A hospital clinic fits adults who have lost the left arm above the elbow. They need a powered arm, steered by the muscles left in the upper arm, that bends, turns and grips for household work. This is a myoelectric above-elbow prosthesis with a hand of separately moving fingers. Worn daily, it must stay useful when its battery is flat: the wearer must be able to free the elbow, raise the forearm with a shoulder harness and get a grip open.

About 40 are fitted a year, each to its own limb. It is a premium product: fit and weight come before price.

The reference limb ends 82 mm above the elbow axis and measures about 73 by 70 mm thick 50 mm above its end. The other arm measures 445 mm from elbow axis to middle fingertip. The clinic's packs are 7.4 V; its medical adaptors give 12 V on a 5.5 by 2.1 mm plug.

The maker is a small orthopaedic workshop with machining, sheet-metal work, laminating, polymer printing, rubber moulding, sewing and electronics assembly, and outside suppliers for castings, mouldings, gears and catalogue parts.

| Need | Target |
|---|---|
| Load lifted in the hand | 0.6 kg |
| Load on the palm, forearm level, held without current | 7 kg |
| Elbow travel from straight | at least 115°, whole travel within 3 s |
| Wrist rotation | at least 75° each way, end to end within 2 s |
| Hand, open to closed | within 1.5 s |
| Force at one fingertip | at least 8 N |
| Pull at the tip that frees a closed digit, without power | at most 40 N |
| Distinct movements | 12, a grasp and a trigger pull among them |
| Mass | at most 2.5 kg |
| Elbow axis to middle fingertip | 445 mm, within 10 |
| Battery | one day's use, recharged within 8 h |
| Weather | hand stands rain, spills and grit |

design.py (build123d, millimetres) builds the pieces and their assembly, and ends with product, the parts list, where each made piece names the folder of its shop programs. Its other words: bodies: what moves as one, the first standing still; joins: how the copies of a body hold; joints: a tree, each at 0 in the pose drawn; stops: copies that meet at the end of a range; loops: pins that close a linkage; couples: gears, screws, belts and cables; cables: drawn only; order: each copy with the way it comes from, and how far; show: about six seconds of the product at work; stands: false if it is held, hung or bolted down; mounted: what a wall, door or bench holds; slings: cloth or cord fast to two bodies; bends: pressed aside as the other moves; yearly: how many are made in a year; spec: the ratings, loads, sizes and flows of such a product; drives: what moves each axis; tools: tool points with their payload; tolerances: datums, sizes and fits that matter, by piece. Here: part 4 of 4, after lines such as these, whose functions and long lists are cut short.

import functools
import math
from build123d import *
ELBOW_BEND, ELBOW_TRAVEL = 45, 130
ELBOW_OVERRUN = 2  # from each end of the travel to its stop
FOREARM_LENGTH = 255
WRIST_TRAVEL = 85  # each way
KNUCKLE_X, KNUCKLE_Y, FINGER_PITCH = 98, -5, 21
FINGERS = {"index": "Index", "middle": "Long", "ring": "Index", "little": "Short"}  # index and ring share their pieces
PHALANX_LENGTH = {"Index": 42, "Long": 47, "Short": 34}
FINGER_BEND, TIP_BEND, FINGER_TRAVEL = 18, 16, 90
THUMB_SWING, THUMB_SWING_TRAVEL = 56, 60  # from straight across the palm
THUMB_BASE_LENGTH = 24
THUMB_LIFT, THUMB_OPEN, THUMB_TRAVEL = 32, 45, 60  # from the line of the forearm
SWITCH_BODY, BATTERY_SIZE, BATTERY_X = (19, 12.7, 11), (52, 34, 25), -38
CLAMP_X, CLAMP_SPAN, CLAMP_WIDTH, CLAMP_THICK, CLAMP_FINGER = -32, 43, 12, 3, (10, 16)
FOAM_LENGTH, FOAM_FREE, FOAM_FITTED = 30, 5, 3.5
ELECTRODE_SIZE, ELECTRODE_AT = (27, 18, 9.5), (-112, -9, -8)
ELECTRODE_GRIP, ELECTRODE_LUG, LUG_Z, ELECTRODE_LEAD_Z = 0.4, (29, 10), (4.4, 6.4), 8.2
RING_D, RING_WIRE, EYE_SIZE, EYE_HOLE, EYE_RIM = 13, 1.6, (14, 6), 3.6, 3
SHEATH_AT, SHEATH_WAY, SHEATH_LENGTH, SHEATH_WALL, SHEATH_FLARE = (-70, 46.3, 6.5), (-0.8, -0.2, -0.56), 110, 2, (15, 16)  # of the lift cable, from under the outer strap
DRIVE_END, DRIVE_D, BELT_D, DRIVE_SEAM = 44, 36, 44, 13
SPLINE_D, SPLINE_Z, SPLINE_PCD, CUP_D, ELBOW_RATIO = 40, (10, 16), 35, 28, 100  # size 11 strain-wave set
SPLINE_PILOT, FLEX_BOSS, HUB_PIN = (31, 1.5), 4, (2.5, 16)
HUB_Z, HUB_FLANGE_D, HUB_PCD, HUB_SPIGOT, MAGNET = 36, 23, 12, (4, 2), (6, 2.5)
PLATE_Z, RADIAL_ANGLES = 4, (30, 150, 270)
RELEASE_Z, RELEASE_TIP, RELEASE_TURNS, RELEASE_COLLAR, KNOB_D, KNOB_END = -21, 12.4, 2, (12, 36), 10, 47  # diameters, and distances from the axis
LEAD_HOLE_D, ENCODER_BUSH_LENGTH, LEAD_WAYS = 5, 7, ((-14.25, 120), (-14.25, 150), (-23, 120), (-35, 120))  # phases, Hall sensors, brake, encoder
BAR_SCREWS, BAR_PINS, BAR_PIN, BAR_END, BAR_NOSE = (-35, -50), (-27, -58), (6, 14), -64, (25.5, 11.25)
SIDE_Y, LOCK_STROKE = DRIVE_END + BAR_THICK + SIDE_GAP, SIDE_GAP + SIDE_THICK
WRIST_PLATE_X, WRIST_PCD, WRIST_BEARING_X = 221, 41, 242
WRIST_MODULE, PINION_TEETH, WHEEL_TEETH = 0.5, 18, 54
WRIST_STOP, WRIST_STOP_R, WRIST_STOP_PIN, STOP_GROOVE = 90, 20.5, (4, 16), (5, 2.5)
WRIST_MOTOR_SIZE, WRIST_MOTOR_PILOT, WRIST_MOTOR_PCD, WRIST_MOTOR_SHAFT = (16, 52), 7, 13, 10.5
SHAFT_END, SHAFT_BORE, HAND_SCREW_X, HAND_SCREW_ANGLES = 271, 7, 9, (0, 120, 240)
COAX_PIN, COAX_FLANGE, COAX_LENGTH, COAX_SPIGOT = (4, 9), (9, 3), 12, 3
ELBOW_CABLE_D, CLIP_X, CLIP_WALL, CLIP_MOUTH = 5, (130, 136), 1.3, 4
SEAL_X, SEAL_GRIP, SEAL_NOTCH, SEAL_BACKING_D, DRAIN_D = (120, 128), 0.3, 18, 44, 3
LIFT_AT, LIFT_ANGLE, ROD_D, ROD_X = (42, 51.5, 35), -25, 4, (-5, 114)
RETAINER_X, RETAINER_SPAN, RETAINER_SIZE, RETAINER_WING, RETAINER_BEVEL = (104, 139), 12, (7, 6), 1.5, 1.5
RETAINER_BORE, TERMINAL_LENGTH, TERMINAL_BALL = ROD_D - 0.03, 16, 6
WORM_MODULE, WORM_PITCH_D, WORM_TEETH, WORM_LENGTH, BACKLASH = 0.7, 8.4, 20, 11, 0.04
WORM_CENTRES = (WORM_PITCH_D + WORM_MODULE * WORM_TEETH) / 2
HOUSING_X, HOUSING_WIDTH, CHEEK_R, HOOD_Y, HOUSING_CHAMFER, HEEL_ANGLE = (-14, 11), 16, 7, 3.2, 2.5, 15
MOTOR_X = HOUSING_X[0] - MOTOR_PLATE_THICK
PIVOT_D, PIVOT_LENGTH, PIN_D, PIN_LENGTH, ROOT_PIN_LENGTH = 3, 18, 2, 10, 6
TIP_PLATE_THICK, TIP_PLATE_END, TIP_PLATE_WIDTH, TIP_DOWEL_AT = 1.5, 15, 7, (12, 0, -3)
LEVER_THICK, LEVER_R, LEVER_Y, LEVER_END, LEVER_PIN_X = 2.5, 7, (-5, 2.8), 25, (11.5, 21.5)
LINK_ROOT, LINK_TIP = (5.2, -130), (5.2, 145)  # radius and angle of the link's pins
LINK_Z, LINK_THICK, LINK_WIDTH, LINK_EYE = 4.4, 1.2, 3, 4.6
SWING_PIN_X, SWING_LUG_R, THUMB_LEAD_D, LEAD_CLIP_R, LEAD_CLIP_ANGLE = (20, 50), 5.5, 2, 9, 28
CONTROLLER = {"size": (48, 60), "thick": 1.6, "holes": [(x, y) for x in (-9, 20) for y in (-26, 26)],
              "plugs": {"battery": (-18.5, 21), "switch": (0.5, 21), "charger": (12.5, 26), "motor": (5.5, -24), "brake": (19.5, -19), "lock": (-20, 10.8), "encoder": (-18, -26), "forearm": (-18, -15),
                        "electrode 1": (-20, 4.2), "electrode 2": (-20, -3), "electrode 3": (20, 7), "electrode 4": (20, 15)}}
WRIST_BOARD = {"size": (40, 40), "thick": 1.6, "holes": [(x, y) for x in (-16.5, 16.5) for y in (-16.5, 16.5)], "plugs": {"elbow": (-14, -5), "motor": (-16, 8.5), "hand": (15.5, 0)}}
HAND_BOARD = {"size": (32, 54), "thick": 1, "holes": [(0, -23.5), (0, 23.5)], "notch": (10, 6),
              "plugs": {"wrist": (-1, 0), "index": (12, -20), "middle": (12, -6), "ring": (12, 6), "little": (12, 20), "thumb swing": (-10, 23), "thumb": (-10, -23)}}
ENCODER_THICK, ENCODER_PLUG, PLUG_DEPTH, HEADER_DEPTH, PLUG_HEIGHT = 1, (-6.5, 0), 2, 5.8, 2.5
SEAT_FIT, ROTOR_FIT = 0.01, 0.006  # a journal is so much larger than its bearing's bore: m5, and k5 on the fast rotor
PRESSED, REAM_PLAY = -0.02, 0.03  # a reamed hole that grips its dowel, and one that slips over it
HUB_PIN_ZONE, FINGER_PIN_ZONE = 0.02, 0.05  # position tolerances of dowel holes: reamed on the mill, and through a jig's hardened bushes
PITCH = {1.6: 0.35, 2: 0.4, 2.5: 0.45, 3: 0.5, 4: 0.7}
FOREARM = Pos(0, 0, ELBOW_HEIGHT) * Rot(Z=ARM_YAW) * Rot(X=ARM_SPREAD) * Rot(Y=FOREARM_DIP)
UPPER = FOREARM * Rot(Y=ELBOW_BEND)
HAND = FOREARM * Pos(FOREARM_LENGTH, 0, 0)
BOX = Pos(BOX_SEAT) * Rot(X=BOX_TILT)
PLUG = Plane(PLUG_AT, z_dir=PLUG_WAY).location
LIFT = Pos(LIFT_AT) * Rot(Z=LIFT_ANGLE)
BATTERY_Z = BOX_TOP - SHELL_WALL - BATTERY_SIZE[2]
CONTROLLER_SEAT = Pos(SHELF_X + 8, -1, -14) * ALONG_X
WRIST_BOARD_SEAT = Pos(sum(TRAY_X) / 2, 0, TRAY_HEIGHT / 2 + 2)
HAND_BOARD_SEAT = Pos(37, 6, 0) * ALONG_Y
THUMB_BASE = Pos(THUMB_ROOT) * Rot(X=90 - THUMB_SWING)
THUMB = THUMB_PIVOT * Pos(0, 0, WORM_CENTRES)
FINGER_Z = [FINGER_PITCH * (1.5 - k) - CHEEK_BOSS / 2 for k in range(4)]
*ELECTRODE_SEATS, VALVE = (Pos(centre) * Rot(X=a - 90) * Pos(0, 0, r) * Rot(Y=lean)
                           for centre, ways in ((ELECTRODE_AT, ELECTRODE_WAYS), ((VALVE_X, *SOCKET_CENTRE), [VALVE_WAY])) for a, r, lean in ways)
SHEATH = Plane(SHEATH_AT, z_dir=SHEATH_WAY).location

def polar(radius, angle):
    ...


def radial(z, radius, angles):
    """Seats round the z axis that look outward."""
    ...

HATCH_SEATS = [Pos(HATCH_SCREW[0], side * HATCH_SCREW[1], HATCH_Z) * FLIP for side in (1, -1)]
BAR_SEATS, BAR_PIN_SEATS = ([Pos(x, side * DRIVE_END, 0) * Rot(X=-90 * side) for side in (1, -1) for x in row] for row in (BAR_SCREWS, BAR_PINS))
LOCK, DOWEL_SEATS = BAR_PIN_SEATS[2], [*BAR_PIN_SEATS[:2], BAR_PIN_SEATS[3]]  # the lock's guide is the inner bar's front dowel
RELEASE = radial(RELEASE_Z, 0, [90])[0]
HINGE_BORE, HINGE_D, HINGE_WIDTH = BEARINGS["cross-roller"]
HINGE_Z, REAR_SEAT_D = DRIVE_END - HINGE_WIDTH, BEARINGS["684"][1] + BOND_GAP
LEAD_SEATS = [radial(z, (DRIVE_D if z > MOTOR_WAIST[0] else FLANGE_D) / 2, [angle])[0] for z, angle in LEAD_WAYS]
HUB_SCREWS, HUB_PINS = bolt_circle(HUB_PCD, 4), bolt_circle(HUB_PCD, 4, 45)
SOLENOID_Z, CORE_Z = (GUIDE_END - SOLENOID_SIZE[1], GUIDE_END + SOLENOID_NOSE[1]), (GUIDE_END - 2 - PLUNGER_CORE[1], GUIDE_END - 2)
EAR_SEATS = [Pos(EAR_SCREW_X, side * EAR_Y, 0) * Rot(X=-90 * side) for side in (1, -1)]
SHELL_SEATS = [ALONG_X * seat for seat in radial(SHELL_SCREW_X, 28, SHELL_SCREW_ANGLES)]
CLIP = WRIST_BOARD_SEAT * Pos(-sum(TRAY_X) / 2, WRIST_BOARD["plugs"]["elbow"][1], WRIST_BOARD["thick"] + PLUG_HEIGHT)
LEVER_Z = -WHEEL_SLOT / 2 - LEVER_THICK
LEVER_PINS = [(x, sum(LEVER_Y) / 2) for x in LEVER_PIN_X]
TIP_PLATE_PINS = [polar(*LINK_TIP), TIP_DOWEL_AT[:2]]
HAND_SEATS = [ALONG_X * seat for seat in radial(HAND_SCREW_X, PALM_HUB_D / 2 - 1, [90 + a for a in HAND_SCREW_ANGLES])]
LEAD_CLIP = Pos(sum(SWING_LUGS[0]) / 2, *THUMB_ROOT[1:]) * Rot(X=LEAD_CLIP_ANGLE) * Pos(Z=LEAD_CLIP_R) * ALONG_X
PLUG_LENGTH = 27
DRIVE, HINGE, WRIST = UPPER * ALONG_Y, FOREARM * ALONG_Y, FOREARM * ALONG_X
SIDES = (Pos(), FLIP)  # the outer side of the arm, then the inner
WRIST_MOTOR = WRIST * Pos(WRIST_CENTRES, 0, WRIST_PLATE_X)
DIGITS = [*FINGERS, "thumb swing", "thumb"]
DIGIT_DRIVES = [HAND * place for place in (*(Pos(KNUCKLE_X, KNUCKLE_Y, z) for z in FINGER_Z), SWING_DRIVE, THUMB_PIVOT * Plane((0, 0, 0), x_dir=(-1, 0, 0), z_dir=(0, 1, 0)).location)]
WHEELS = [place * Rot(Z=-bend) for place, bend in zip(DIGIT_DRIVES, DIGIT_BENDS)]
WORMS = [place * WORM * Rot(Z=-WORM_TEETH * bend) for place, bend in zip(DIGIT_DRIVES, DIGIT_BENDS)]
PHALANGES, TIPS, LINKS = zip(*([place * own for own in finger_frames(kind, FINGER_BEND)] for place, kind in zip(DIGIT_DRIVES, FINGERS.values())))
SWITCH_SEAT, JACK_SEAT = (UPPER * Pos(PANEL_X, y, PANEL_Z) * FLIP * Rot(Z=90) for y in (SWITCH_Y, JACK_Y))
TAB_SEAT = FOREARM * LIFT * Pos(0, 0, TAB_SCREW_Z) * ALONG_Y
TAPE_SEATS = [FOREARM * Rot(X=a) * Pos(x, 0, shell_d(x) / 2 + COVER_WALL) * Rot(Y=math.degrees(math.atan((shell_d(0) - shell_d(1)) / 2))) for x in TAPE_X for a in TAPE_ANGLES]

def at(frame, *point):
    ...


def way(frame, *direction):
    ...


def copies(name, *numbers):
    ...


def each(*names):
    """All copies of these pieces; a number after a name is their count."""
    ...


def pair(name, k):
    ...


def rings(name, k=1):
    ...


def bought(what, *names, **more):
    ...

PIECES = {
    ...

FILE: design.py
    **bought("coaxial slip-ring socket for a wrist rotator, 4 sprung contacts, 8 A", "Wrist socket", material="brass", finish="brass", grams=1.5),
    **bought("coaxial slip-ring plug for a hand, 4 rings, 8 A", "Hand plug", material="brass", finish="brass", grams=1.5),
    **bought("SWITCH rocker", "Power switch"),
    **bought("JACK 5.5x2.1", "Charging socket"),
    **bought("keyed push-pull panel socket, 4 poles, 8 A, for an 8 mm hole", "Cable socket", material="brass", finish="#1a1a1a plastic", grams=4),
    **bought("keyed push-pull plug, 4 poles, 8 A", "Cable plug", material="plastic", finish="#1a1a1a plastic", grams=5),
    **bought(f"stainless spiral cable housing {ROD_D} mm", "Lift rod", material="stainless steel", finish="stainless steel", grams=7, flexible=True),
    **bought(f"PTFE-lined cable housing {ROD_D} mm", "Lift sheath", material="stainless steel", finish="#1a1a1a plastic", grams=4, flexible=True),
    **bought("swage ball terminal for 1.6 mm cable", "Ball terminal", material="stainless steel", finish="stainless steel", grams=2),
    **bought("silicone cable grommet for a 5 mm hole", "Lead bush", material="silicone", finish="black rubber", grams=0.1),
    **bought(f"silicone cable sleeve with a collar, {LEAD_HOLE_D} x {ENCODER_BUSH_LENGTH}", "Encoder bush", material="silicone", finish="black rubber", grams=0.1),
    **bought(f"stainless split ring {RING_D} x {RING_WIRE}", "Harness ring", material="stainless steel", finish="stainless steel", grams=0.7),
    **bought(f"self-adhesive foam block {FOAM_LENGTH} x {CLAMP_WIDTH} x {FOAM_FREE}", "Battery foam", material="foam", finish="black rubber", grams=0.2),
    **bought("MAGNET 6x2.5", "Encoder magnet"),  # magnetised across its diameter
    **{f"{name} bearing {ring}": {"bought": f"BEARING {size}"} for ring in ("inner", "outer")
       for name, size in (("Front", 686), ("Rear", 684), ("Wrist", 6804), ("Tail", 6800), ("Pinion", 683), ("Worm", 695))},
    **bought("ISO4762 M2x8", "Mount screw", "Stem screw"), **bought("ISO4762 M2x16", "Spline screw"), **bought("ISO4762 M2.5x8", "Flexspline screw"), **bought("ISO4762 M2.5x10", "Plate screw"),
    **bought("ISO4762 M3x3", "Stop screw", finish="blackened steel"), **bought("ISO4762 M3x8", "Elbow cover screw"), **bought("ISO4762 M3x10", "Hand screw"),
    **bought("ISO7380 M2.5x5", "Ear screw", finish="blackened steel"), **bought("ISO7380 M3x6", "Bar screw", finish="blackened steel"), **bought("ISO7380 M3x8", "Deck screw"), **bought("ISO7380 M3x10", "Tab screw", finish="brass"),
    **bought("ISO10642 M2x6", "Drive screw", "Housing screw"), **bought("ISO10642 M2x8", "Brake screw"), **bought("ISO10642 M2x10", "Wrist motor screw"),
    **bought("ISO10642 M2.5x8", "Hub screw", "Collar screw", "Shell screw"), **bought("ISO10642 M3x8", "Socket screw", finish="stainless steel"),
    **bought("ISO7045 M1.6x3", "Motor screw"), **bought("ISO7045 M2x4", "Retainer screw"), **bought("ISO7045 M2x5", "Encoder screw"),
    **bought("ISO4026 M3x4", "Wave generator screw"), **bought("ISO4026 M3x5", "Wheel screw"),
    **bought("TAPPING 2.2x6.5", "Board screw", "Cover screw"), **bought("TAPPING 2.2x9.5", "Clamp screw"), **bought("TAPPING 2.9x9.5", "Tray screw"),
    **bought("ISO4032 M3", "Tab nut", finish="brass"), **bought("ISO4035 M8x1", "Socket nut"), **bought("NYLON M2", "Encoder washer"),
    **bought("INSERT M2x3", "Retainer insert"), **bought("INSERT M3x5", "Shell insert", "Deck insert", "Socket insert"),
    **bought(f"ISO2338 {PIN_D}x{ROOT_PIN_LENGTH}", "Root pin"), **bought(f"ISO2338 {PIN_D}x{PIN_LENGTH}", "Drive pin", "Tip pin", "Tip dowel", "Plate pin"),
    **bought(f"ISO2338 {PIVOT_D}x{PIVOT_LENGTH}", "Pivot pin"), **bought(f"ISO2338 {PIVOT_D}x{SWING_PIN_X[1] - SWING_PIN_X[0]}", "Swing pin"),
    **{name: {"bought": f"ISO2338 {d}x{length}"} for name, (d, length) in (("Hub pin", HUB_PIN), ("Bar pin", BAR_PIN), ("Stop pin", WRIST_STOP_PIN))},
    **bought(f"stainless pin {PIVOT_D} x {HOUSING_WIDTH} with a straight knurl at one end", "Knurled pin", material="stainless steel", finish="stainless steel", grams=0.9),
}

# ---- What moves as one
FINGER_PIECES = [(f"{kind} phalanx-{n}", f"{kind} link-{n}") for kind, n in zip(FINGERS.values(), (1, 1, 2, 1))]
CARRIERS, PIVOTS = ["hand"] * 5 + ["thumb"], [*each("Pivot pin", 4, "Swing pin"), "Pivot pin-5"]


def drive_case(k):
    return [*(f"{name}-{k}" for name in ("Knuckle housing", "Motor plate", "Digit motor")), PIVOTS[k - 1], *pair("Mount screw", k), *pair("Motor screw", k), *pair("Worm bearing outer", k)]


def drive_wheel(k):
    return [f"{name}-{k}" for name in ("Worm wheel", "Tolerance ring", "Clutch hub")]


# Glove, boots, fingertips and lengthwise straps are listed with the link that carries most of them
BODIES = {
    "upper arm": each("Upper shell"),
    "elbow rotor": each("Rotor shaft", "Elbow rotor", "Brake disc", "Wave generator", "Wave generator screw", "Front bearing inner", "Rear bearing inner"),
    "brake release": each("Release screw"),
    "lock pin": each("Lock pin", "Lock plunger"),
    "forearm": [*each("Forearm shell", "Flexspline", "Flexspline screw", 4, "Hinge hub", 2, "Hub pin", 4, "Hub spacer", 2, "Hinge bearing inner", 2, "Encoder magnet", "Side bar", "Lock bar", "Hub screw", 8, "Stop screw", 2, "Collar screw", 4,
                      "Board tray", "Tray screw", 4, "Forearm seal", "Wrist board", "Socket stem", "Stem screw", 2, "Wrist socket", "Ear screw", 2, "Shell screw", 3, "Lift tab", "Tab screw", "Tab nut", "Lift rod", "Cable retainer", 2, "Ball terminal",
                      "Retainer insert", 4, "Retainer screw", 4, "Wrist collar", "Wrist plate", "Plate screw", 4, "Plate pin", 2, "Wrist bearing outer", "Tail bearing outer", "Pinion bearing outer", "Wrist motor", "Wrist motor screw", 2,
                      "Cuff", "Tape", 4, "Outer strap", "Inner strap", "Forearm strap", "Wrist strap"), *copies("Board screw", 5, 6, 7, 8)],
    "wrist pinion": each("Wrist motor shaft", "Wrist pinion", "Pinion bearing inner"),
    "hand": [*each("Palm frame", "Stop pin", "Hand plug", "Wrist shaft", "Wrist wheel", "Wheel screw", "Wrist bearing inner", "Tail bearing inner", "Hand screw", 3, "Palm plate", "Deck insert", 4, "Deck screw", 4,
                   "Hand board", "Back cover", "Palm cover", "Cover screw", 4, "Glove", "Knuckle boot", 4, "Root pin", 4), *copies("Board screw", 9, 10), *(copy for k in range(1, 6) for copy in drive_case(k))],
    "thumb base": [*each("Thumb base"), *drive_wheel(5), *drive_wheel(6)],
    "thumb": [*each("Thumb core"), *drive_case(6)],
    **{f"{name} worm": [f"Worm-{k}", f"Digit motor shaft-{k}", *pair("Worm bearing inner", k)] for k, name in enumerate(DIGITS, 1)},
}
for k, (name, (phalanx_copy, link_copy)) in enumerate(zip(FINGERS, FINGER_PIECES), 1):
    BODIES |= {name: [phalanx_copy, f"Knurled pin-{k}", f"Finger lever-{k}", f"Fingertip-{k}", *pair("Drive pin", k), *drive_wheel(k)],
               f"{name} tip": [f"{piece}-{k}" for piece in ("End phalanx", "Tip plate", "Tip dowel", "Tip pin")], f"{name} link": [link_copy]}

# Every machine screw is set with medium threadlocker, and metal in metal is glued with retaining compound.
JOINS = [
    *([copy, "Inner socket-1", "press"] for copy in each("Electrode", 4, "Socket valve")), *([pad, "Upper shell-1", "glue"] for pad in each("Electrode pad", 4)),
    *([pin, "Upper shell-1", "press"] for pin in each("Bar pin", 3, "Lock guide")), *([pin, "Hinge hub-1", "press"] for pin in each("Hub pin", 4)),
    *([ring, "Upper shell-1", "linked"] for ring in each("Harness ring", 2)),
    # The inserts are knurled, and melted into the nylon
    *([insert, "Upper shell-1", "press"] for insert in each("Shell insert", 6, "Socket insert", 3)),
    *([insert, "Forearm shell-1", "press"] for insert in each("Retainer insert", 4)),
    *([insert, "Palm frame-1", "press"] for insert in each("Deck insert", 4)),
    # The grommets have a lip behind the wall, the plug latches in its socket, and the switch snaps into its panel
    *([bush, "Motor housing-1", "press"] for bush in each("Lead bush", 3, "Encoder bush")), ["Cable plug-1", "Cable socket-1", "press"], ["Power switch-1", "Elbow cover-1", "press"],
    ["Battery foam-1", "Battery clamp-1", "glue"], ["Cable socket-1", "Upper shell-1", "glue"], ["Lift sheath-1", "Upper shell-1", "glue"],
    ["End pad-1", "Socket plate-1", "press"], ["Forearm seal-1", "Board tray-1", "glue"],
    ["Elbow stator-1", "Motor housing-1", "glue"], ["Elbow rotor-1", "Rotor shaft-1", "glue"], ["Encoder magnet-1", "Hinge hub-2", "glue"],
    ["Front bearing inner-1", "Rotor shaft-1", "press"], ["Front bearing outer-1", "Bearing plate-1", "glue"], ["Rear bearing outer-1", "Motor housing-1", "glue"],
    *([f"Hinge bearing inner-{k}", f"Hinge hub-{k}", "press"] for k in (1, 2)), ["Hinge bearing outer-1", "Gear housing-1", "glue"], ["Hinge bearing outer-2", "Motor housing-1", "glue"],
    ["Wrist bearing inner-1", "Wrist shaft-1", "press"], ["Wrist bearing outer-1", "Wrist collar-1", "glue"], ["Tail bearing inner-1", "Wrist shaft-1", "press"], ["Tail bearing outer-1", "Wrist plate-1", "glue"],
    ["Wrist pinion-1", "Wrist motor shaft-1", "glue"], ["Pinion bearing outer-1", "Wrist collar-1", "glue"], *([pin, "Wrist collar-1", "press"] for pin in each("Plate pin", 2)),
    ["Wrist socket-1", "Socket stem-1", "glue"], ["Hand plug-1", "Palm frame-1", "glue"], ["Stop pin-1", "Palm frame-1", "press"],
    # The spiral housing is screwed into its retainer by its own coils; the cable's pull seats the terminal's ball on the other
    ["Lift rod-1", "Cable retainer-1", "press"], ["Ball terminal-1", "Cable retainer-2", "press"],

    # The cuff is glued only round its mouth, and rolls back off the shell screws. The glove is pulled on, and stays by its shape
    ["Cuff-1", "Forearm shell-1", "glue"], ["Glove-1", "Palm frame-1", "press"], ["Glove-1", "Thumb core-1", "press"], *([tape, "Cuff-1", "glue"] for tape in each("Tape", 4)),
    # The five straps are sewn together before they go on, and each ring closes on itself with hook and loop
    ["Upper arm strap-1", "Upper shell-1", "tie"], ["Forearm strap-1", "Forearm shell-1", "tie"], ["Wrist strap-1", "Cuff-1", "tie"],
    *([stay, ring, "sew"] for stay in each("Outer strap", "Inner strap") for ring in each("Upper arm strap", "Forearm strap", "Wrist strap")),
    *([pin, f"Knuckle housing-{k}", "press"] for k, pin in enumerate(PIVOTS, 1)),
    *([copy, f"Knuckle housing-{k}", "glue"] for k in range(1, 7) for copy in pair("Worm bearing outer", k)),
    *([copy, f"Worm-{k}", "glue"] for k in range(1, 7) for copy in pair("Worm bearing inner", k)),
    *([f"Tolerance ring-{k}", f"{name}-{k}", "press"] for k in range(1, 7) for name in ("Worm wheel", "Clutch hub")),
    *([f"Clutch hub-{k}", lever, "press"] for k, lever in enumerate(each("Finger lever", 4, "Thumb base", "Thumb base"), 1)),
    *([copy, f"Finger lever-{k}", "press"] for k in range(1, 5) for copy in pair("Drive pin", k)),
    *(join for k, (phalanx_copy, _) in enumerate(FINGER_PIECES, 1) for join in (
        [f"Knurled pin-{k}", phalanx_copy, "press"], [f"Root pin-{k}", f"Knuckle housing-{k}", "press"], *([f"{pin}-{k}", f"Tip plate-{k}", "press"] for pin in ("Tip pin", "Tip dowel")), [f"Tip pin-{k}", f"End phalanx-{k}", "press"],
        *([f"Knuckle boot-{k}", copy, "press"] for copy in (f"Knuckle housing-{k}", phalanx_copy)), *([f"Fingertip-{k}", copy, "press"] for copy in (phalanx_copy, f"End phalanx-{k}")))),
]


# ---- Joints. A positive turn bends the elbow, and closes a digit.
def hinge(name, on, moves, frame, axis, *span):
    return {"name": name, "type": "hinge", "on": on, "moves": moves, "at": at(frame), "axis": way(frame, *axis), **({"range": list(span)} if span else {})}


JOINTS = [
    hinge("elbow", "upper arm", "forearm", FOREARM, (0, -1, 0), -ELBOW_BEND, ELBOW_TRAVEL - ELBOW_BEND) | {"after": {"lock": LOCK_STROKE}},
    hinge("lock", "upper arm", "lock pin", UPPER * LOCK, (0, 0, -1), 0, LOCK_STROKE) | {"type": "slide"},
    hinge("elbow rotor", "upper arm", "elbow rotor", FOREARM, (0, -1, 0)),
    hinge("brake release", "upper arm", "brake release", DRIVE * RELEASE, (0, 0, -1), 0, 360 * RELEASE_TURNS) | {"type": "screw", "pitch": PITCH[4]},
    hinge("wrist", "forearm", "hand", HAND, (1, 0, 0), -WRIST_TRAVEL, WRIST_TRAVEL),
    hinge("wrist pinion", "forearm", "wrist pinion", WRIST_MOTOR, (0, 0, 1)),
    hinge("thumb swing", "hand", "thumb base", DIGIT_DRIVES[4], (0, 0, -1), THUMB_SWING - THUMB_SWING_TRAVEL, THUMB_SWING),
    hinge("thumb", "thumb base", "thumb", DIGIT_DRIVES[5], (0, 0, 1), THUMB_LIFT - THUMB_OPEN, THUMB_LIFT - THUMB_OPEN + THUMB_TRAVEL),
    *(joint for k, name in enumerate(FINGERS) for joint in (
        hinge(name, "hand", name, DIGIT_DRIVES[k], (0, 0, -1), -FINGER_BEND, FINGER_TRAVEL - FINGER_BEND),
        hinge(f"{name} tip", name, f"{name} tip", TIPS[k], (0, 0, -1)), hinge(f"{name} link", "hand", f"{name} link", LINKS[k], (0, 0, -1)))),
    *(hinge(f"{name} worm", carrier, f"{name} worm", place, (0, 0, 1)) for name, carrier, place in zip(DIGITS, CARRIERS, WORMS)),
]
STOPS = [*({"joint": "elbow", "at": angle - ELBOW_BEND, "between": each("Stop screw", "Hinge bar")} for angle in (-ELBOW_OVERRUN, ELBOW_TRAVEL + ELBOW_OVERRUN)),
         *({"joint": "wrist", "at": side * WRIST_STOP, "between": each("Stop pin", "Wrist collar")} for side in (-1, 1)),
         *({"joint": "lock", "at": end, "between": each("Lock plunger", "Lock solenoid")} for end in (0, LOCK_STROKE))]
LOOPS = [{"between": [f"{name} link", f"{name} tip"], "at": at(tip, *polar(*LINK_TIP), LINK_Z), "axis": way(tip, 0, 0, 1)} for name, tip in zip(FINGERS, TIPS)]
COUPLES = [
    {"follows": "elbow rotor", "drive": "elbow", "ratio": -ELBOW_RATIO, "between": each("Wave generator", "Flexspline"), "unit": True},
    {"follows": "wrist pinion", "drive": "wrist", "ratio": -WHEEL_TEETH / PINION_TEETH, "between": each("Wrist pinion", "Wrist wheel")},
    *({"follows": f"{name} worm", "drive": name, "ratio": -WORM_TEETH, "between": [f"Worm-{k}", f"Worm wheel-{k}"]} for k, name in enumerate(DIGITS, 1)),
]
# Efficiency: strain wave 0.7, spur pair 0.92, worm 0.44. The brake holds the elbow at any angle, and slips at 12 to 17 N m, under what the reducer bears for a moment.
# For heavier loads the lock holds it, past the reducer; the controller ends every movement at a hole and drops the pin in, and also drops it when the encoder sees the brake slip.
# The wrist has no brake: its motor holds the angle when the encoder sees it turn.
DRIVES = [
    {"joint": "elbow", "by": each("Elbow stator", "Elbow rotor"), "rated": 4.9, "peak": 11, "speed": 55, "brake": True},
    {"joint": "lock", "by": each("Lock solenoid", "Lock plunger"), "rated": 3, "peak": 3, "speed": 100},
    {"joint": "wrist", "by": each("Wrist motor", "Wrist motor shaft"), "rated": 1.1, "peak": 1.5, "speed": 115},
    *({"joint": name, "by": [f"Digit motor-{k}", f"Digit motor shaft-{k}"], "rated": 0.52, "peak": 1.2, "speed": 75} for k, name in enumerate(DIGITS, 1)),
]


# ---- Tolerances
def dowel_holes(places, d, zone, *levels):
    return {"features": [{"at": [x + d / 2, y, z], "size": "H7", "position": zone} for x, y in places for z in levels]}


# The hub's dowel holes are held true to its bearing seat, so that any flexspline goes on; the side bar's are reamed through those of its own hub.
TOLERANCES = {
    "Hinge hub": {"datums": [[0, (HUB_FLANGE_D + HUB_PCD) / 4, HUB_Z], [(HINGE_BORE + SEAT_FIT) / 2, 0, (HINGE_Z + DRIVE_END) / 2]],
                  **dowel_holes(HUB_PINS, HUB_PIN[0] + PRESSED, HUB_PIN_ZONE, HINGE_Z)},
    "together": [["Hinge hub", "Side bar"]],
    "Finger lever": dowel_holes(LEVER_PINS, PIN_D + PRESSED, FINGER_PIN_ZONE, LEVER_THICK / 2),
    **{f"{kind} phalanx": dowel_holes(LEVER_PINS, PIN_D, FINGER_PIN_ZONE, 0, LEVER_Z - 1) for kind in PHALANX_LENGTH},
    "Tip plate": dowel_holes(TIP_PLATE_PINS, PIN_D + PRESSED, FINGER_PIN_ZONE, TIP_PLATE_THICK / 2),
    "End phalanx": dowel_holes(TIP_PLATE_PINS, PIN_D, FINGER_PIN_ZONE, 0),
}


# ---- Cables
def cable(d, *legs, finish="black rubber"):
    """legs: a body, its frame, then points; a point's last three figures, if it has six, are the cable's direction there."""
    points = [(body, Vector(at(frame, *p[:3])), p[3:] and Vector(way(frame, *p[3:]))) for body, frame, *row in legs for p in row]
    ways = [given or (points[min(k + 1, len(points) - 1)][1] - points[max(k - 1, 0)][1]).normalized() for k, (_, _, given) in enumerate(points)]
    return {"d": d, "finish": finish, "through": [[body, [round(v, 2) for v in point], [round(v, 4) for v in w]] for (body, point, _), w in zip(points, ways)]}


def controller_plug(name):
    return "upper arm", UPPER * CONTROLLER_SEAT, (*CONTROLLER["plugs"][name], CONTROLLER["thick"] + 2, 0, 0, -1)


def side_plug(body, seat, board, name, mouth, arrives=True, depth=PLUG_DEPTH):
    x, y = board["plugs"][name]
    return body, seat, (x + depth * mouth[0], y + depth * mouth[1], board["thick"] + PLUG_HEIGHT, *((-mouth[0], -mouth[1], 0) if arrives else (*mouth, 0)))


def drive_lead(k, *path):
    return ("upper arm", DRIVE * LEAD_SEATS[k], (0, 0, (-4, -4, -5, -10.5)[k], 0, 0, 1), (0, 0, 1, 0, 0, 1)), ("upper arm", UPPER, *path)


ARM, WRIST_PLUG, HAND_PLUG = ("upper arm", UPPER), ("forearm", FOREARM * WRIST_BOARD_SEAT, WRIST_BOARD), ("hand", HAND * HAND_BOARD_SEAT, HAND_BOARD)
ELECTRODE_PATHS = (((-84, 6, 27), (-68, -6, 23, 1, -0.6, -0.1), (-52, -2, 20), (-47, 4, 11)), ((-84, -29, 23), (-68, -10, 23, 1, 0.6, 0), (-52, -8, 20), (-47, -5, 11)),
                   ((-84, -29, -39), (-68, -10, -43, 1, 0.6, 0), (-56, -7, -43.5), (-49, 0, -38)), ((-84, 6, -43), (-68, -6, -43, 1, -0.4, 0), (-57, -3, -43), (-49, 8, -37)))
SLACK_TURN = ((54, 18, -26), (64, -10, -41), (76, -32, -20), (88, -26, 8), (104, -9, 14))

# Supply rails
#   7.4 V, 11.2 A peak, 12 A fuse: battery (16 A), power switch (it cuts every drive, and the brake falls in), controller. The lock is pulsed only while the elbow motor holds.
#      A suppressor behind the switch takes what the elbow motor gives back when the forearm swings with the switch off, and holds this rail under 12 V.
#   7.4 V, 7 A peak, 8 A fuse: controller, elbow cable and wrist board; 6 A of it go on through the wrist's slip ring to the hand board.
#   12 V, 0.25 A: a medical adaptor that isolates the wearer from the mains, charging socket, and the controller's charger. That ends at 8.4 V, reads the pack's thermistor and
#   bears 60 V, also with the switch off. The drives stay off while the socket is live.
#   3.3 V, 0.1 A: a regulator on each of the three boards, for its processor and sensors.
# Controller: three-phase bridge for the elbow motor (4 A peak) and its Hall sensors, a switch for the brake (0.2 A), a bridge for the lock (1 A for 30 ms), SPI for the encoder board, four EMG inputs.
# Wrist board: one bridge for the wrist motor (1 A peak) and its encoder. Hand board: six bridges for the digit motors (1 A peak each), their encoders, and the sum of their currents;
# where all four fingers close against the thumb, it halves their limit.
# On the controller only the four electrodes share a plug, with one pin-out; every other lead fits its own header alone.
CABLES = [
    cable(3.2, ("upper arm", UPPER * BOX, (BATTERY_X - 4, 13, BATTERY_Z, 0, 0.1, -1)), controller_plug("battery")),
    cable(3.2, ("upper arm", SWITCH_SEAT, (0, 0, -14, 0, 0, -1)), controller_plug("switch")),
    cable(2, ("upper arm", JACK_SEAT, (0, 0, -13, 0, 0, -1)), controller_plug("charger")),
    cable(2.2, *drive_lead(0, (-26, -17, -26, -1, 0, 0)), controller_plug("motor")),
    cable(1.8, *drive_lead(1, (-30, -17, -14)), controller_plug("motor")),
    cable(2, *drive_lead(2, (-22, -24, -28), (-42, -22, -32)), controller_plug("brake")),
    cable(2.2, *drive_lead(3, (-18, -32, -23), (-30, -27.5, -19), (-43, -27, -6)), controller_plug("encoder")),
    cable(1.6, ("upper arm", UPPER * LOCK, (0, 0, SOLENOID_Z[0], 0, 0, -1)), (*ARM, (-36, 5, 2)), controller_plug("lock")),
    *(cable(1.4, ("upper arm", UPPER * seat, (ELECTRODE_SIZE[0] / 2, 0, ELECTRODE_LEAD_Z, 1, 0, 0), (ELECTRODE_SIZE[0] / 2 + 4, 0, ELECTRODE_LEAD_Z, 1, 0, 0)), (*ARM, *path), controller_plug(f"electrode {k}")) for k, (seat, path) in enumerate(zip(ELECTRODE_SEATS, ELECTRODE_PATHS), 1)),
    cable(3.5, (*ARM, (-0.5, -14.5, 35, -0.6, -0.4, -0.7), (-14, -19, 23), (-32, -18, 12)), controller_plug("forearm")),
    # The elbow cable lies in a loose turn in the forearm, which pays out as the arm moves
    cable(ELBOW_CABLE_D, ("upper arm", UPPER * PLUG, (0, 0, PLUG_LENGTH, 0, 0, 1)), ("forearm", FOREARM, *SLACK_TURN), ("forearm", FOREARM * CLIP, (SEAL_X[0], 0, 0, 1, 0, 0), (CLIP_X[1], 0, 0, 1, 0, 0)),
          side_plug(*WRIST_PLUG, "elbow", (-1, 0), depth=HEADER_DEPTH)),
    cable(2.2, ("forearm", WRIST_MOTOR, (0, 0, -WRIST_MOTOR_SIZE[1], 0, 0, -1)), ("forearm", FOREARM, (152, 4, -3, 0, 0, 1)), side_plug(*WRIST_PLUG, "motor", (-1, 0))),
    # The hand's supply ends on each side of the slip ring, and no cable twists
    cable(3, side_plug(*WRIST_PLUG, "hand", (1, 0), arrives=False), ("forearm", FOREARM, (WRIST_PLATE_X + 1, 0, 0, 1, 0, 0), (SHAFT_END - COAX_LENGTH - COAX_SPIGOT, 0, 0, 1, 0, 0))),
    cable(3, ("hand", HAND, (SHAFT_END - FOREARM_LENGTH + COAX_FLANGE[1], 2, 0, 1, 0.9, 0)), side_plug(*HAND_PLUG, "wrist", (-1, 0))),
    *(cable(0.9, ("hand", HAND, (KNUCKLE_X + MOTOR_X - 25, KNUCKLE_Y + WORM_CENTRES + 5, z - math.copysign(4.5, z), -1, 0.8, 0)),
            ("hand", HAND * HAND_BOARD_SEAT, (*HAND_BOARD["plugs"][name], HAND_BOARD["thick"] + 4, 0, 0, -1))) for name, z in zip(FINGERS, FINGER_Z)),
    cable(2, ("hand", HAND, (31, -5, -30, 0, 1, -1), (28, 2, -33, 0, 1, 0)), side_plug(*HAND_PLUG, "thumb swing", (0, 1))),
    # The thumb's lead crosses the axis of the thumb's own hinge, and runs in a slack bow to its clip; its way is as long at both ends of the swing
    cable(THUMB_LEAD_D, ("thumb", HAND * THUMB, (39.5, 6, 0, -1, 0.5, 0), (28, 8.6, 0, -1, 0, 0), (14, 9.8, 0, -1, 0.1, 0)),
          ("thumb base", HAND * THUMB_BASE, (0, 13, THUMB_BASE_LENGTH, -0.5, 0, -1), (-4, 11.5, 15)),
          ("hand", HAND * LEAD_CLIP, (0, 0, 2, 0, 0, -1), (0, 0, -2, 0, 0, -1)), ("hand", HAND, (14, -17, 22, 0, 1, 0.5), (18, -7, 27), (25, 2, 31.5, 0.5, 1, 0)), side_plug(*HAND_PLUG, "thumb", (0, -1))),
    # The lift cable runs from its ball terminal through the rod, across the joint, and straight through its sheath. Its tail goes on to the wearer's harness, which is left out
    cable(1.6, ("upper arm", UPPER * SHEATH, (0, 0, SHEATH_LENGTH + 20, 0, 0, -1), (0, 0, 0, 0, 0, -1)), ("forearm", FOREARM * LIFT, (ROD_X[0] - 4, 0.8, 0.9), (ROD_X[0], 0, 0, 1, 0, 0),
          (RETAINER_X[1] + RETAINER_SIZE[0] / 2 - TERMINAL_LENGTH, 0, 0, 1, 0, 0)), finish="stainless steel"),
]


# ---- Order of assembly
def put(what, frame=None, *direction, travel=30):
    step = {"put": [what] if isinstance(what, str) else what}
    return step | ({"from": way(frame, *direction), "travel": travel} if frame else {})


def along(what, frame, *moves):
    """A way in of several straight moves, from the piece's place outward."""
    return put(what) | {"path": [[round(v, 3) for v in (frame * Pos(move)).position - frame.position] for move in moves]}


def from_inside(what, seat):
    """Down the middle of the socket, then outward into its wall."""
    inward = (seat * Pos(Z=-24)).position - seat.position
    return along(what, UPPER, inward, (-150, -12, 0))


def seated(names, seats, travel=20):
    return [put(name, seat, 0, 0, 1, travel=travel) for name, seat in zip(names, seats)]


def group(name, *steps):
    return {"group": name, "steps": list(steps)}


UP, DOWN, OUT, BACK = (0, 0, 1), (0, 0, -1), (1, 0, 0), (-1, 0, 0)


def digit_drive_steps(k):
    place = DIGIT_DRIVES[k - 1]
    return [put(f"Knuckle housing-{k}"), put(rings("Worm", 2 * k), place, *OUT), put(f"Worm-{k}", place, *OUT), put(rings("Worm", 2 * k - 1), place, *OUT), put(f"@motor {k}", place, *BACK)]


def digit_groups(k):
    place = DIGIT_DRIVES[k - 1]
    return [group(f"motor {k}", put(f"Motor plate-{k}"), put([f"Digit motor-{k}", f"Digit motor shaft-{k}"], place, *BACK), put(pair("Motor screw", k), place, *OUT)),
            group(f"wheel {k}", put(f"Worm wheel-{k}"), put(f"Tolerance ring-{k}", place, *UP))]


def wheel_steps(k):
    return [put(f"@wheel {k}", WHEELS[k - 1], *BACK), put(f"Clutch hub-{k}", WHEELS[k - 1], *DOWN)]


def finger_groups(k, name, phalanx_copy, link_copy):
    place, tip = DIGIT_DRIVES[k - 1], TIPS[k - 1]
    return [group(f"{name} tip", put(f"End phalanx-{k}"), put(f"Tip plate-{k}", tip, *BACK), put([f"Tip dowel-{k}", link_copy], tip, *UP), put(f"Tip pin-{k}", tip, *UP)),
            group(f"{name} finger", put(phalanx_copy), put(f"Finger lever-{k}", WHEELS[k - 1], *BACK, travel=40), put(pair("Drive pin", k), place, *DOWN), *wheel_steps(k),
                  put(f"@{name} tip", LINKS[k - 1], *OUT, travel=70), put(f"Knurled pin-{k}", tip, *UP)),
            group(name, *digit_drive_steps(k), put(f"@{name} finger", place, 0, -1, 0), put([f"Pivot pin-{k}", f"Root pin-{k}"], place, *UP),
                  put(f"Knuckle boot-{k}", PHALANGES[k - 1], *OUT, travel=120), put(f"Fingertip-{k}", tip, *OUT, travel=70))]


ORDER = [
    group("rotor", put("Rotor shaft-1"), put("Elbow rotor-1", DRIVE, *DOWN, travel=40), put(rings("Front"), DRIVE, *UP), put("Bearing plate-1", DRIVE, *UP), put("Wave generator-1", DRIVE, *UP), put("Wave generator screw-1", DRIVE, *OUT)),
    group("output", put("Hinge hub-1"), put(each("Hub pin", 4), DRIVE, *UP), put("Flexspline-1", DRIVE, *DOWN), put(each("Flexspline screw", 4), DRIVE, *DOWN, travel=40)),
    group("idler", put("Hinge hub-2"), put("Encoder magnet-1", DRIVE, *UP), put(rings("Hinge", 2), DRIVE, *DOWN)),
    group("motor end", put("Motor housing-1"), *seated(each("Lead bush", 3, "Encoder bush"), [DRIVE * seat for seat in LEAD_SEATS]), put(rings("Rear"), DRIVE, *UP, travel=50), put(each("Elbow brake", "Brake disc"), DRIVE, *UP, travel=50), put(each("Brake screw", 2), DRIVE, *DOWN),
          put("Release screw-1", DRIVE * RELEASE, *UP), put("Elbow stator-1", DRIVE, *UP)),
    # The motor end goes on with its brake released and its back open, so that the disc finds the shaft's flat
    group("elbow drive", put("Gear housing-1"), put(rings("Hinge", 1), DRIVE, *UP), put("@output", DRIVE, *DOWN, travel=45), put("Circular spline-1", DRIVE, *DOWN), put("@rotor", DRIVE, *DOWN),
          put(each("Spline screw", 6), DRIVE, *DOWN, travel=55), put("@motor end", DRIVE, *DOWN, travel=50), *seated(each("Housing screw", 3), [DRIVE * seat for seat in radial(0, 0, RADIAL_ANGLES)]),
          put(each("Encoder washer", 2), DRIVE, *DOWN), put("Encoder board-1", DRIVE, *DOWN), put(each("Encoder screw", 2), DRIVE, *DOWN), put("@idler", DRIVE, *DOWN)),
    group("battery clamp", put("Battery clamp-1"), put("Battery foam-1", UPPER * BOX, *UP)),
    group("elbow cover", put("Elbow cover-1"), put(each("Power switch", "Charging socket"), UPPER, *DOWN), put("Socket nut-1", UPPER, *UP, travel=60)),
    group("wrist shaft", put("Wrist shaft-1"), put(rings("Wrist"), WRIST, *UP, travel=35), put("Wrist wheel-1", WRIST, *DOWN), put("Wheel screw-1", WRIST, *OUT)),
    group("slip ring", put("Socket stem-1"), put("Wrist socket-1", WRIST, *UP)),
    group("wrist drive", put("Wrist plate-1"), put(rings("Tail"), WRIST, *UP), put(each("Wrist motor", "Wrist motor shaft"), WRIST, *DOWN), put(each("Wrist motor screw", 2), WRIST, *UP), put("Wrist pinion-1", WRIST, *UP)),
    group("wrist", put("Wrist collar-1"), put(each("Plate pin", 2), WRIST, *DOWN), put("@wrist shaft", WRIST, *DOWN, travel=50), put(rings("Pinion"), WRIST, *DOWN),
          put("@wrist drive", WRIST, *DOWN), put(each("Plate screw", 4), WRIST, *DOWN, travel=70), put("@slip ring", WRIST, *DOWN, travel=110), put(each("Stem screw", 2), WRIST, *DOWN, travel=70)),
    *(group(f"side bar {k}", put(bar), put(f"Stop screw-{k}", HINGE * side, *DOWN)) for k, (bar, side) in enumerate(zip(each("Side bar", "Lock bar"), SIDES), 1)),
    group("tray", put("Board tray-1"), put("Forearm seal-1", FOREARM, *BACK), put("Wrist board-1", FOREARM, *UP), put(copies("Board screw", 5, 6, 7, 8), FOREARM, *UP)),
    group("lock", put(each("Lock solenoid", "Lock plunger")), put("Lock pin-1", UPPER * LOCK, *UP)),
    group("forearm shell", put("Forearm shell-1"), put(each("Retainer insert", 4), FOREARM, *UP), put(each("Cable retainer", 2), FOREARM, *UP), put(each("Retainer screw", 4), FOREARM, *UP),
          put("Lift tab-1", FOREARM, *UP, travel=35), put("Tab screw-1", TAB_SEAT, *UP), put("Tab nut-1", TAB_SEAT, *DOWN, travel=15)),
    *(step for k in range(1, 7) for step in digit_groups(k)),
    *(step for k, (name, pieces) in enumerate(zip(FINGERS, FINGER_PIECES), 1) for step in finger_groups(k, name, *pieces)),
    group("fingers", put("Palm plate-1"), *(put(f"@{name}", HAND, *OUT, travel=40) for name in FINGERS), put(each("Mount screw", 8), HAND, *BACK, travel=45)),
    group("thumb base", put("Thumb base-1"), *wheel_steps(5), *wheel_steps(6)),
    group("thumb", *digit_drive_steps(6), put("Thumb core-1", HAND * THUMB, *OUT, travel=40), put(pair("Mount screw", 6), HAND * THUMB, *OUT, travel=60),
          put("@thumb base", DIGIT_DRIVES[5], 0, -1, 0, travel=45), put("Pivot pin-5", DIGIT_DRIVES[5], *DOWN)),
    group("thumb swing", *digit_drive_steps(5)),
    group("hand", put("Palm frame-1"), put(each("Stop pin", "Hand plug"), HAND, *BACK, travel=35), put(each("Deck insert", 4), HAND, 0, -1, 0), put("@thumb swing", HAND, *UP, travel=70),
          put("@thumb", HAND, 0, -1, 0, travel=40), put("Swing pin-1", HAND, *OUT, travel=60), put(pair("Mount screw", 5), HAND, *DOWN, travel=40),
          put("Hand board-1", HAND, 0, 1, 0), put(copies("Board screw", 9, 10), HAND, 0, 1, 0), put("@fingers", HAND, *OUT, travel=40), put(each("Deck screw", 4), HAND, 0, -1, 0)),
    put("Upper shell-1"),
    *seated(each("Shell insert", 6, "Bar pin", 3), [UPPER * seat for seat in BAR_SEATS + HATCH_SEATS + DOWEL_SEATS], 45), put(each("Socket insert", 3), UPPER, *BACK, travel=130),
    *(from_inside(pad, seat) for pad, seat in zip(each("Electrode pad", 4), ELECTRODE_SEATS)),
    {"put": each("Harness ring", 2), "in_place": "threaded"}, put("Cable socket-1", UPPER * PLUG, *UP), put("Lift sheath-1", UPPER * SHEATH, *UP, travel=SHEATH_LENGTH),
    along("Battery-1", UPPER * BOX, (6, 0, 0), (0, 0, -45), (0, 20, -70)), put("@battery clamp", UPPER * BOX, *DOWN, travel=100), put(each("Clamp screw", 2), UPPER * BOX, *DOWN, travel=100),
    along("Controller board-1", UPPER, (8, 0, 0), (0, 0, -80)), put(copies("Board screw", 1, 2, 3, 4), UPPER, *OUT, travel=100),
    along("Lock guide-1", UPPER, (0, 18, 0), (0, 0, -70)), along("@lock", UPPER, (0, 26, 0), (0, 0, -70)),
    put("@elbow drive", UPPER, *DOWN, travel=90),
    *(step for k, side in enumerate(SIDES) for step in (
        put([f"Hinge bar-{k + 1}", f"Hub spacer-{k + 1}"], DRIVE * side, *UP), put([*copies("Drive screw", *range(6 * k + 1, 6 * k + 7)), *pair("Bar screw", k + 1)], DRIVE * side, *UP))),
    along("Inner socket-1", UPPER, (-3, 0, 0), (-130, -22, 0)), put("Socket plate-1", UPPER, *BACK, travel=170), put(each("Socket screw", 3), UPPER, *BACK, travel=180),
    # Electrodes and valve are buttoned into the silicone from inside
    *(from_inside(copy, seat) for copy, seat in zip(each("Electrode", 4, "Socket valve"), [*ELECTRODE_SEATS, VALVE])),
    along("End pad-1", UPPER, (-70, -4, 0), (-90, -50, 0)),
    put("@elbow cover", UPPER, *DOWN, travel=60), put(each("Elbow cover screw", 2), UPPER, *DOWN, travel=50), put("Cable plug-1", UPPER * PLUG, *UP),
    # The side bar goes onto the hub that it was reamed with, on their match mark
    put("@side bar 1", HINGE, *UP), put(each("Hub screw", 4), HINGE, *UP),
    put("@wrist", WRIST, *UP, travel=90), put("@tray", FOREARM, 0, -1, 0, travel=80),
    put("@side bar 2", HINGE, *DOWN), put(copies("Hub screw", 5, 6, 7, 8), HINGE, *DOWN),
    *(put([*pair("Collar screw", k), *pair("Tray screw", k)], HINGE * side, *UP) for k, side in enumerate(SIDES, 1)),
    put("@forearm shell", WRIST, *UP, travel=300), *seated(each("Ear screw", 2, "Shell screw", 3), [FOREARM * seat for seat in EAR_SEATS + SHELL_SEATS]),
    put("Lift rod-1", FOREARM * LIFT, *BACK, travel=125), put("Ball terminal-1", FOREARM * LIFT, *OUT),
    put("Cuff-1", WRIST, *UP, travel=100), *seated(each("Tape", 4), TAPE_SEATS),
    put("@hand", HAND, *OUT), *seated(each("Hand screw", 3), [HAND * seat for seat in HAND_SEATS], 30),
    put("Back cover-1", HAND, 0, 1, 0), put(pair("Cover screw", 1), HAND, 0, 1, 0), along("Palm cover-1", HAND, (0, -13, 0), (0, -50, -40)), put(pair("Cover screw", 2), HAND, 0, -1, 0),
    put("Glove-1", HAND, *OUT, travel=200),
    put("Outer strap-1", FOREARM, 0, 1, 0), put("Inner strap-1", FOREARM, 0, -1, 0),
    *({"put": [strap], "in_place": "wound"} for strap in each("Upper arm strap", "Forearm strap", "Wrist strap")),
]


def fingers(angle):
    return dict.fromkeys(FINGERS, angle)


product = {
    "name": "Myoelectric above-elbow arm",
    "yearly": 40,
    "pieces": PIECES,
    "bodies": BODIES,
    "joins": JOINS,
    "joints": JOINTS,
    "stops": STOPS,
    "loops": LOOPS,
    "couples": COUPLES,
    "drives": DRIVES,
    "tools": [{"on": "Palm plate-1", "at": at(HAND, 90, -40, 0), "payload_kg": 0.6}],
    # The glove's web, the boots and the fingertips fold and stretch over their joints
    "slings": [*([stay, "upper arm", "forearm"] for stay in each("Outer strap", "Inner strap")), ["Glove-1", "hand", "thumb"],
               *(sling for k, name in enumerate(FINGERS, 1) for sling in ([f"Knuckle boot-{k}", "hand", name], [f"Fingertip-{k}", name, f"{name} tip"]))],
    "bends": [["Lift rod-1", "Upper arm strap-1"]],
    "cables": CABLES,
    "order": ORDER,
    "tolerances": TOLERANCES,
    "show": [{"move": {"lock": LOCK_STROKE}, "seconds": 0.1},
             {"move": {"elbow": -30, **fingers(-15), "thumb swing": 42, "thumb": -12}, "seconds": 0.7},
             {"move": {**fingers(28), "thumb": 8}, "seconds": 0.6},
             {"move": {"elbow": 60, "wrist": -70}, "seconds": 1.7},
             {"move": {"elbow": 30, "wrist": 50, **fingers(0), "thumb swing": 0, "thumb": 0}, "seconds": 1.1},
             {"move": {"wrist": 0, **fingers(65), "index": -15}, "seconds": 0.9},
             {"move": {"index": 35}, "seconds": 0.7},
             {"move": {"elbow": 0, **fingers(0)}, "seconds": 0.9},
             {"move": {"lock": 0}, "seconds": 0.1}],
    "stands": False,
    "mounted": ["Inner socket-1"],  # held on the limb by suction; a harness may be clipped to the two rings
    "spec": {"grams": 2000, "volts": 7.4},
}
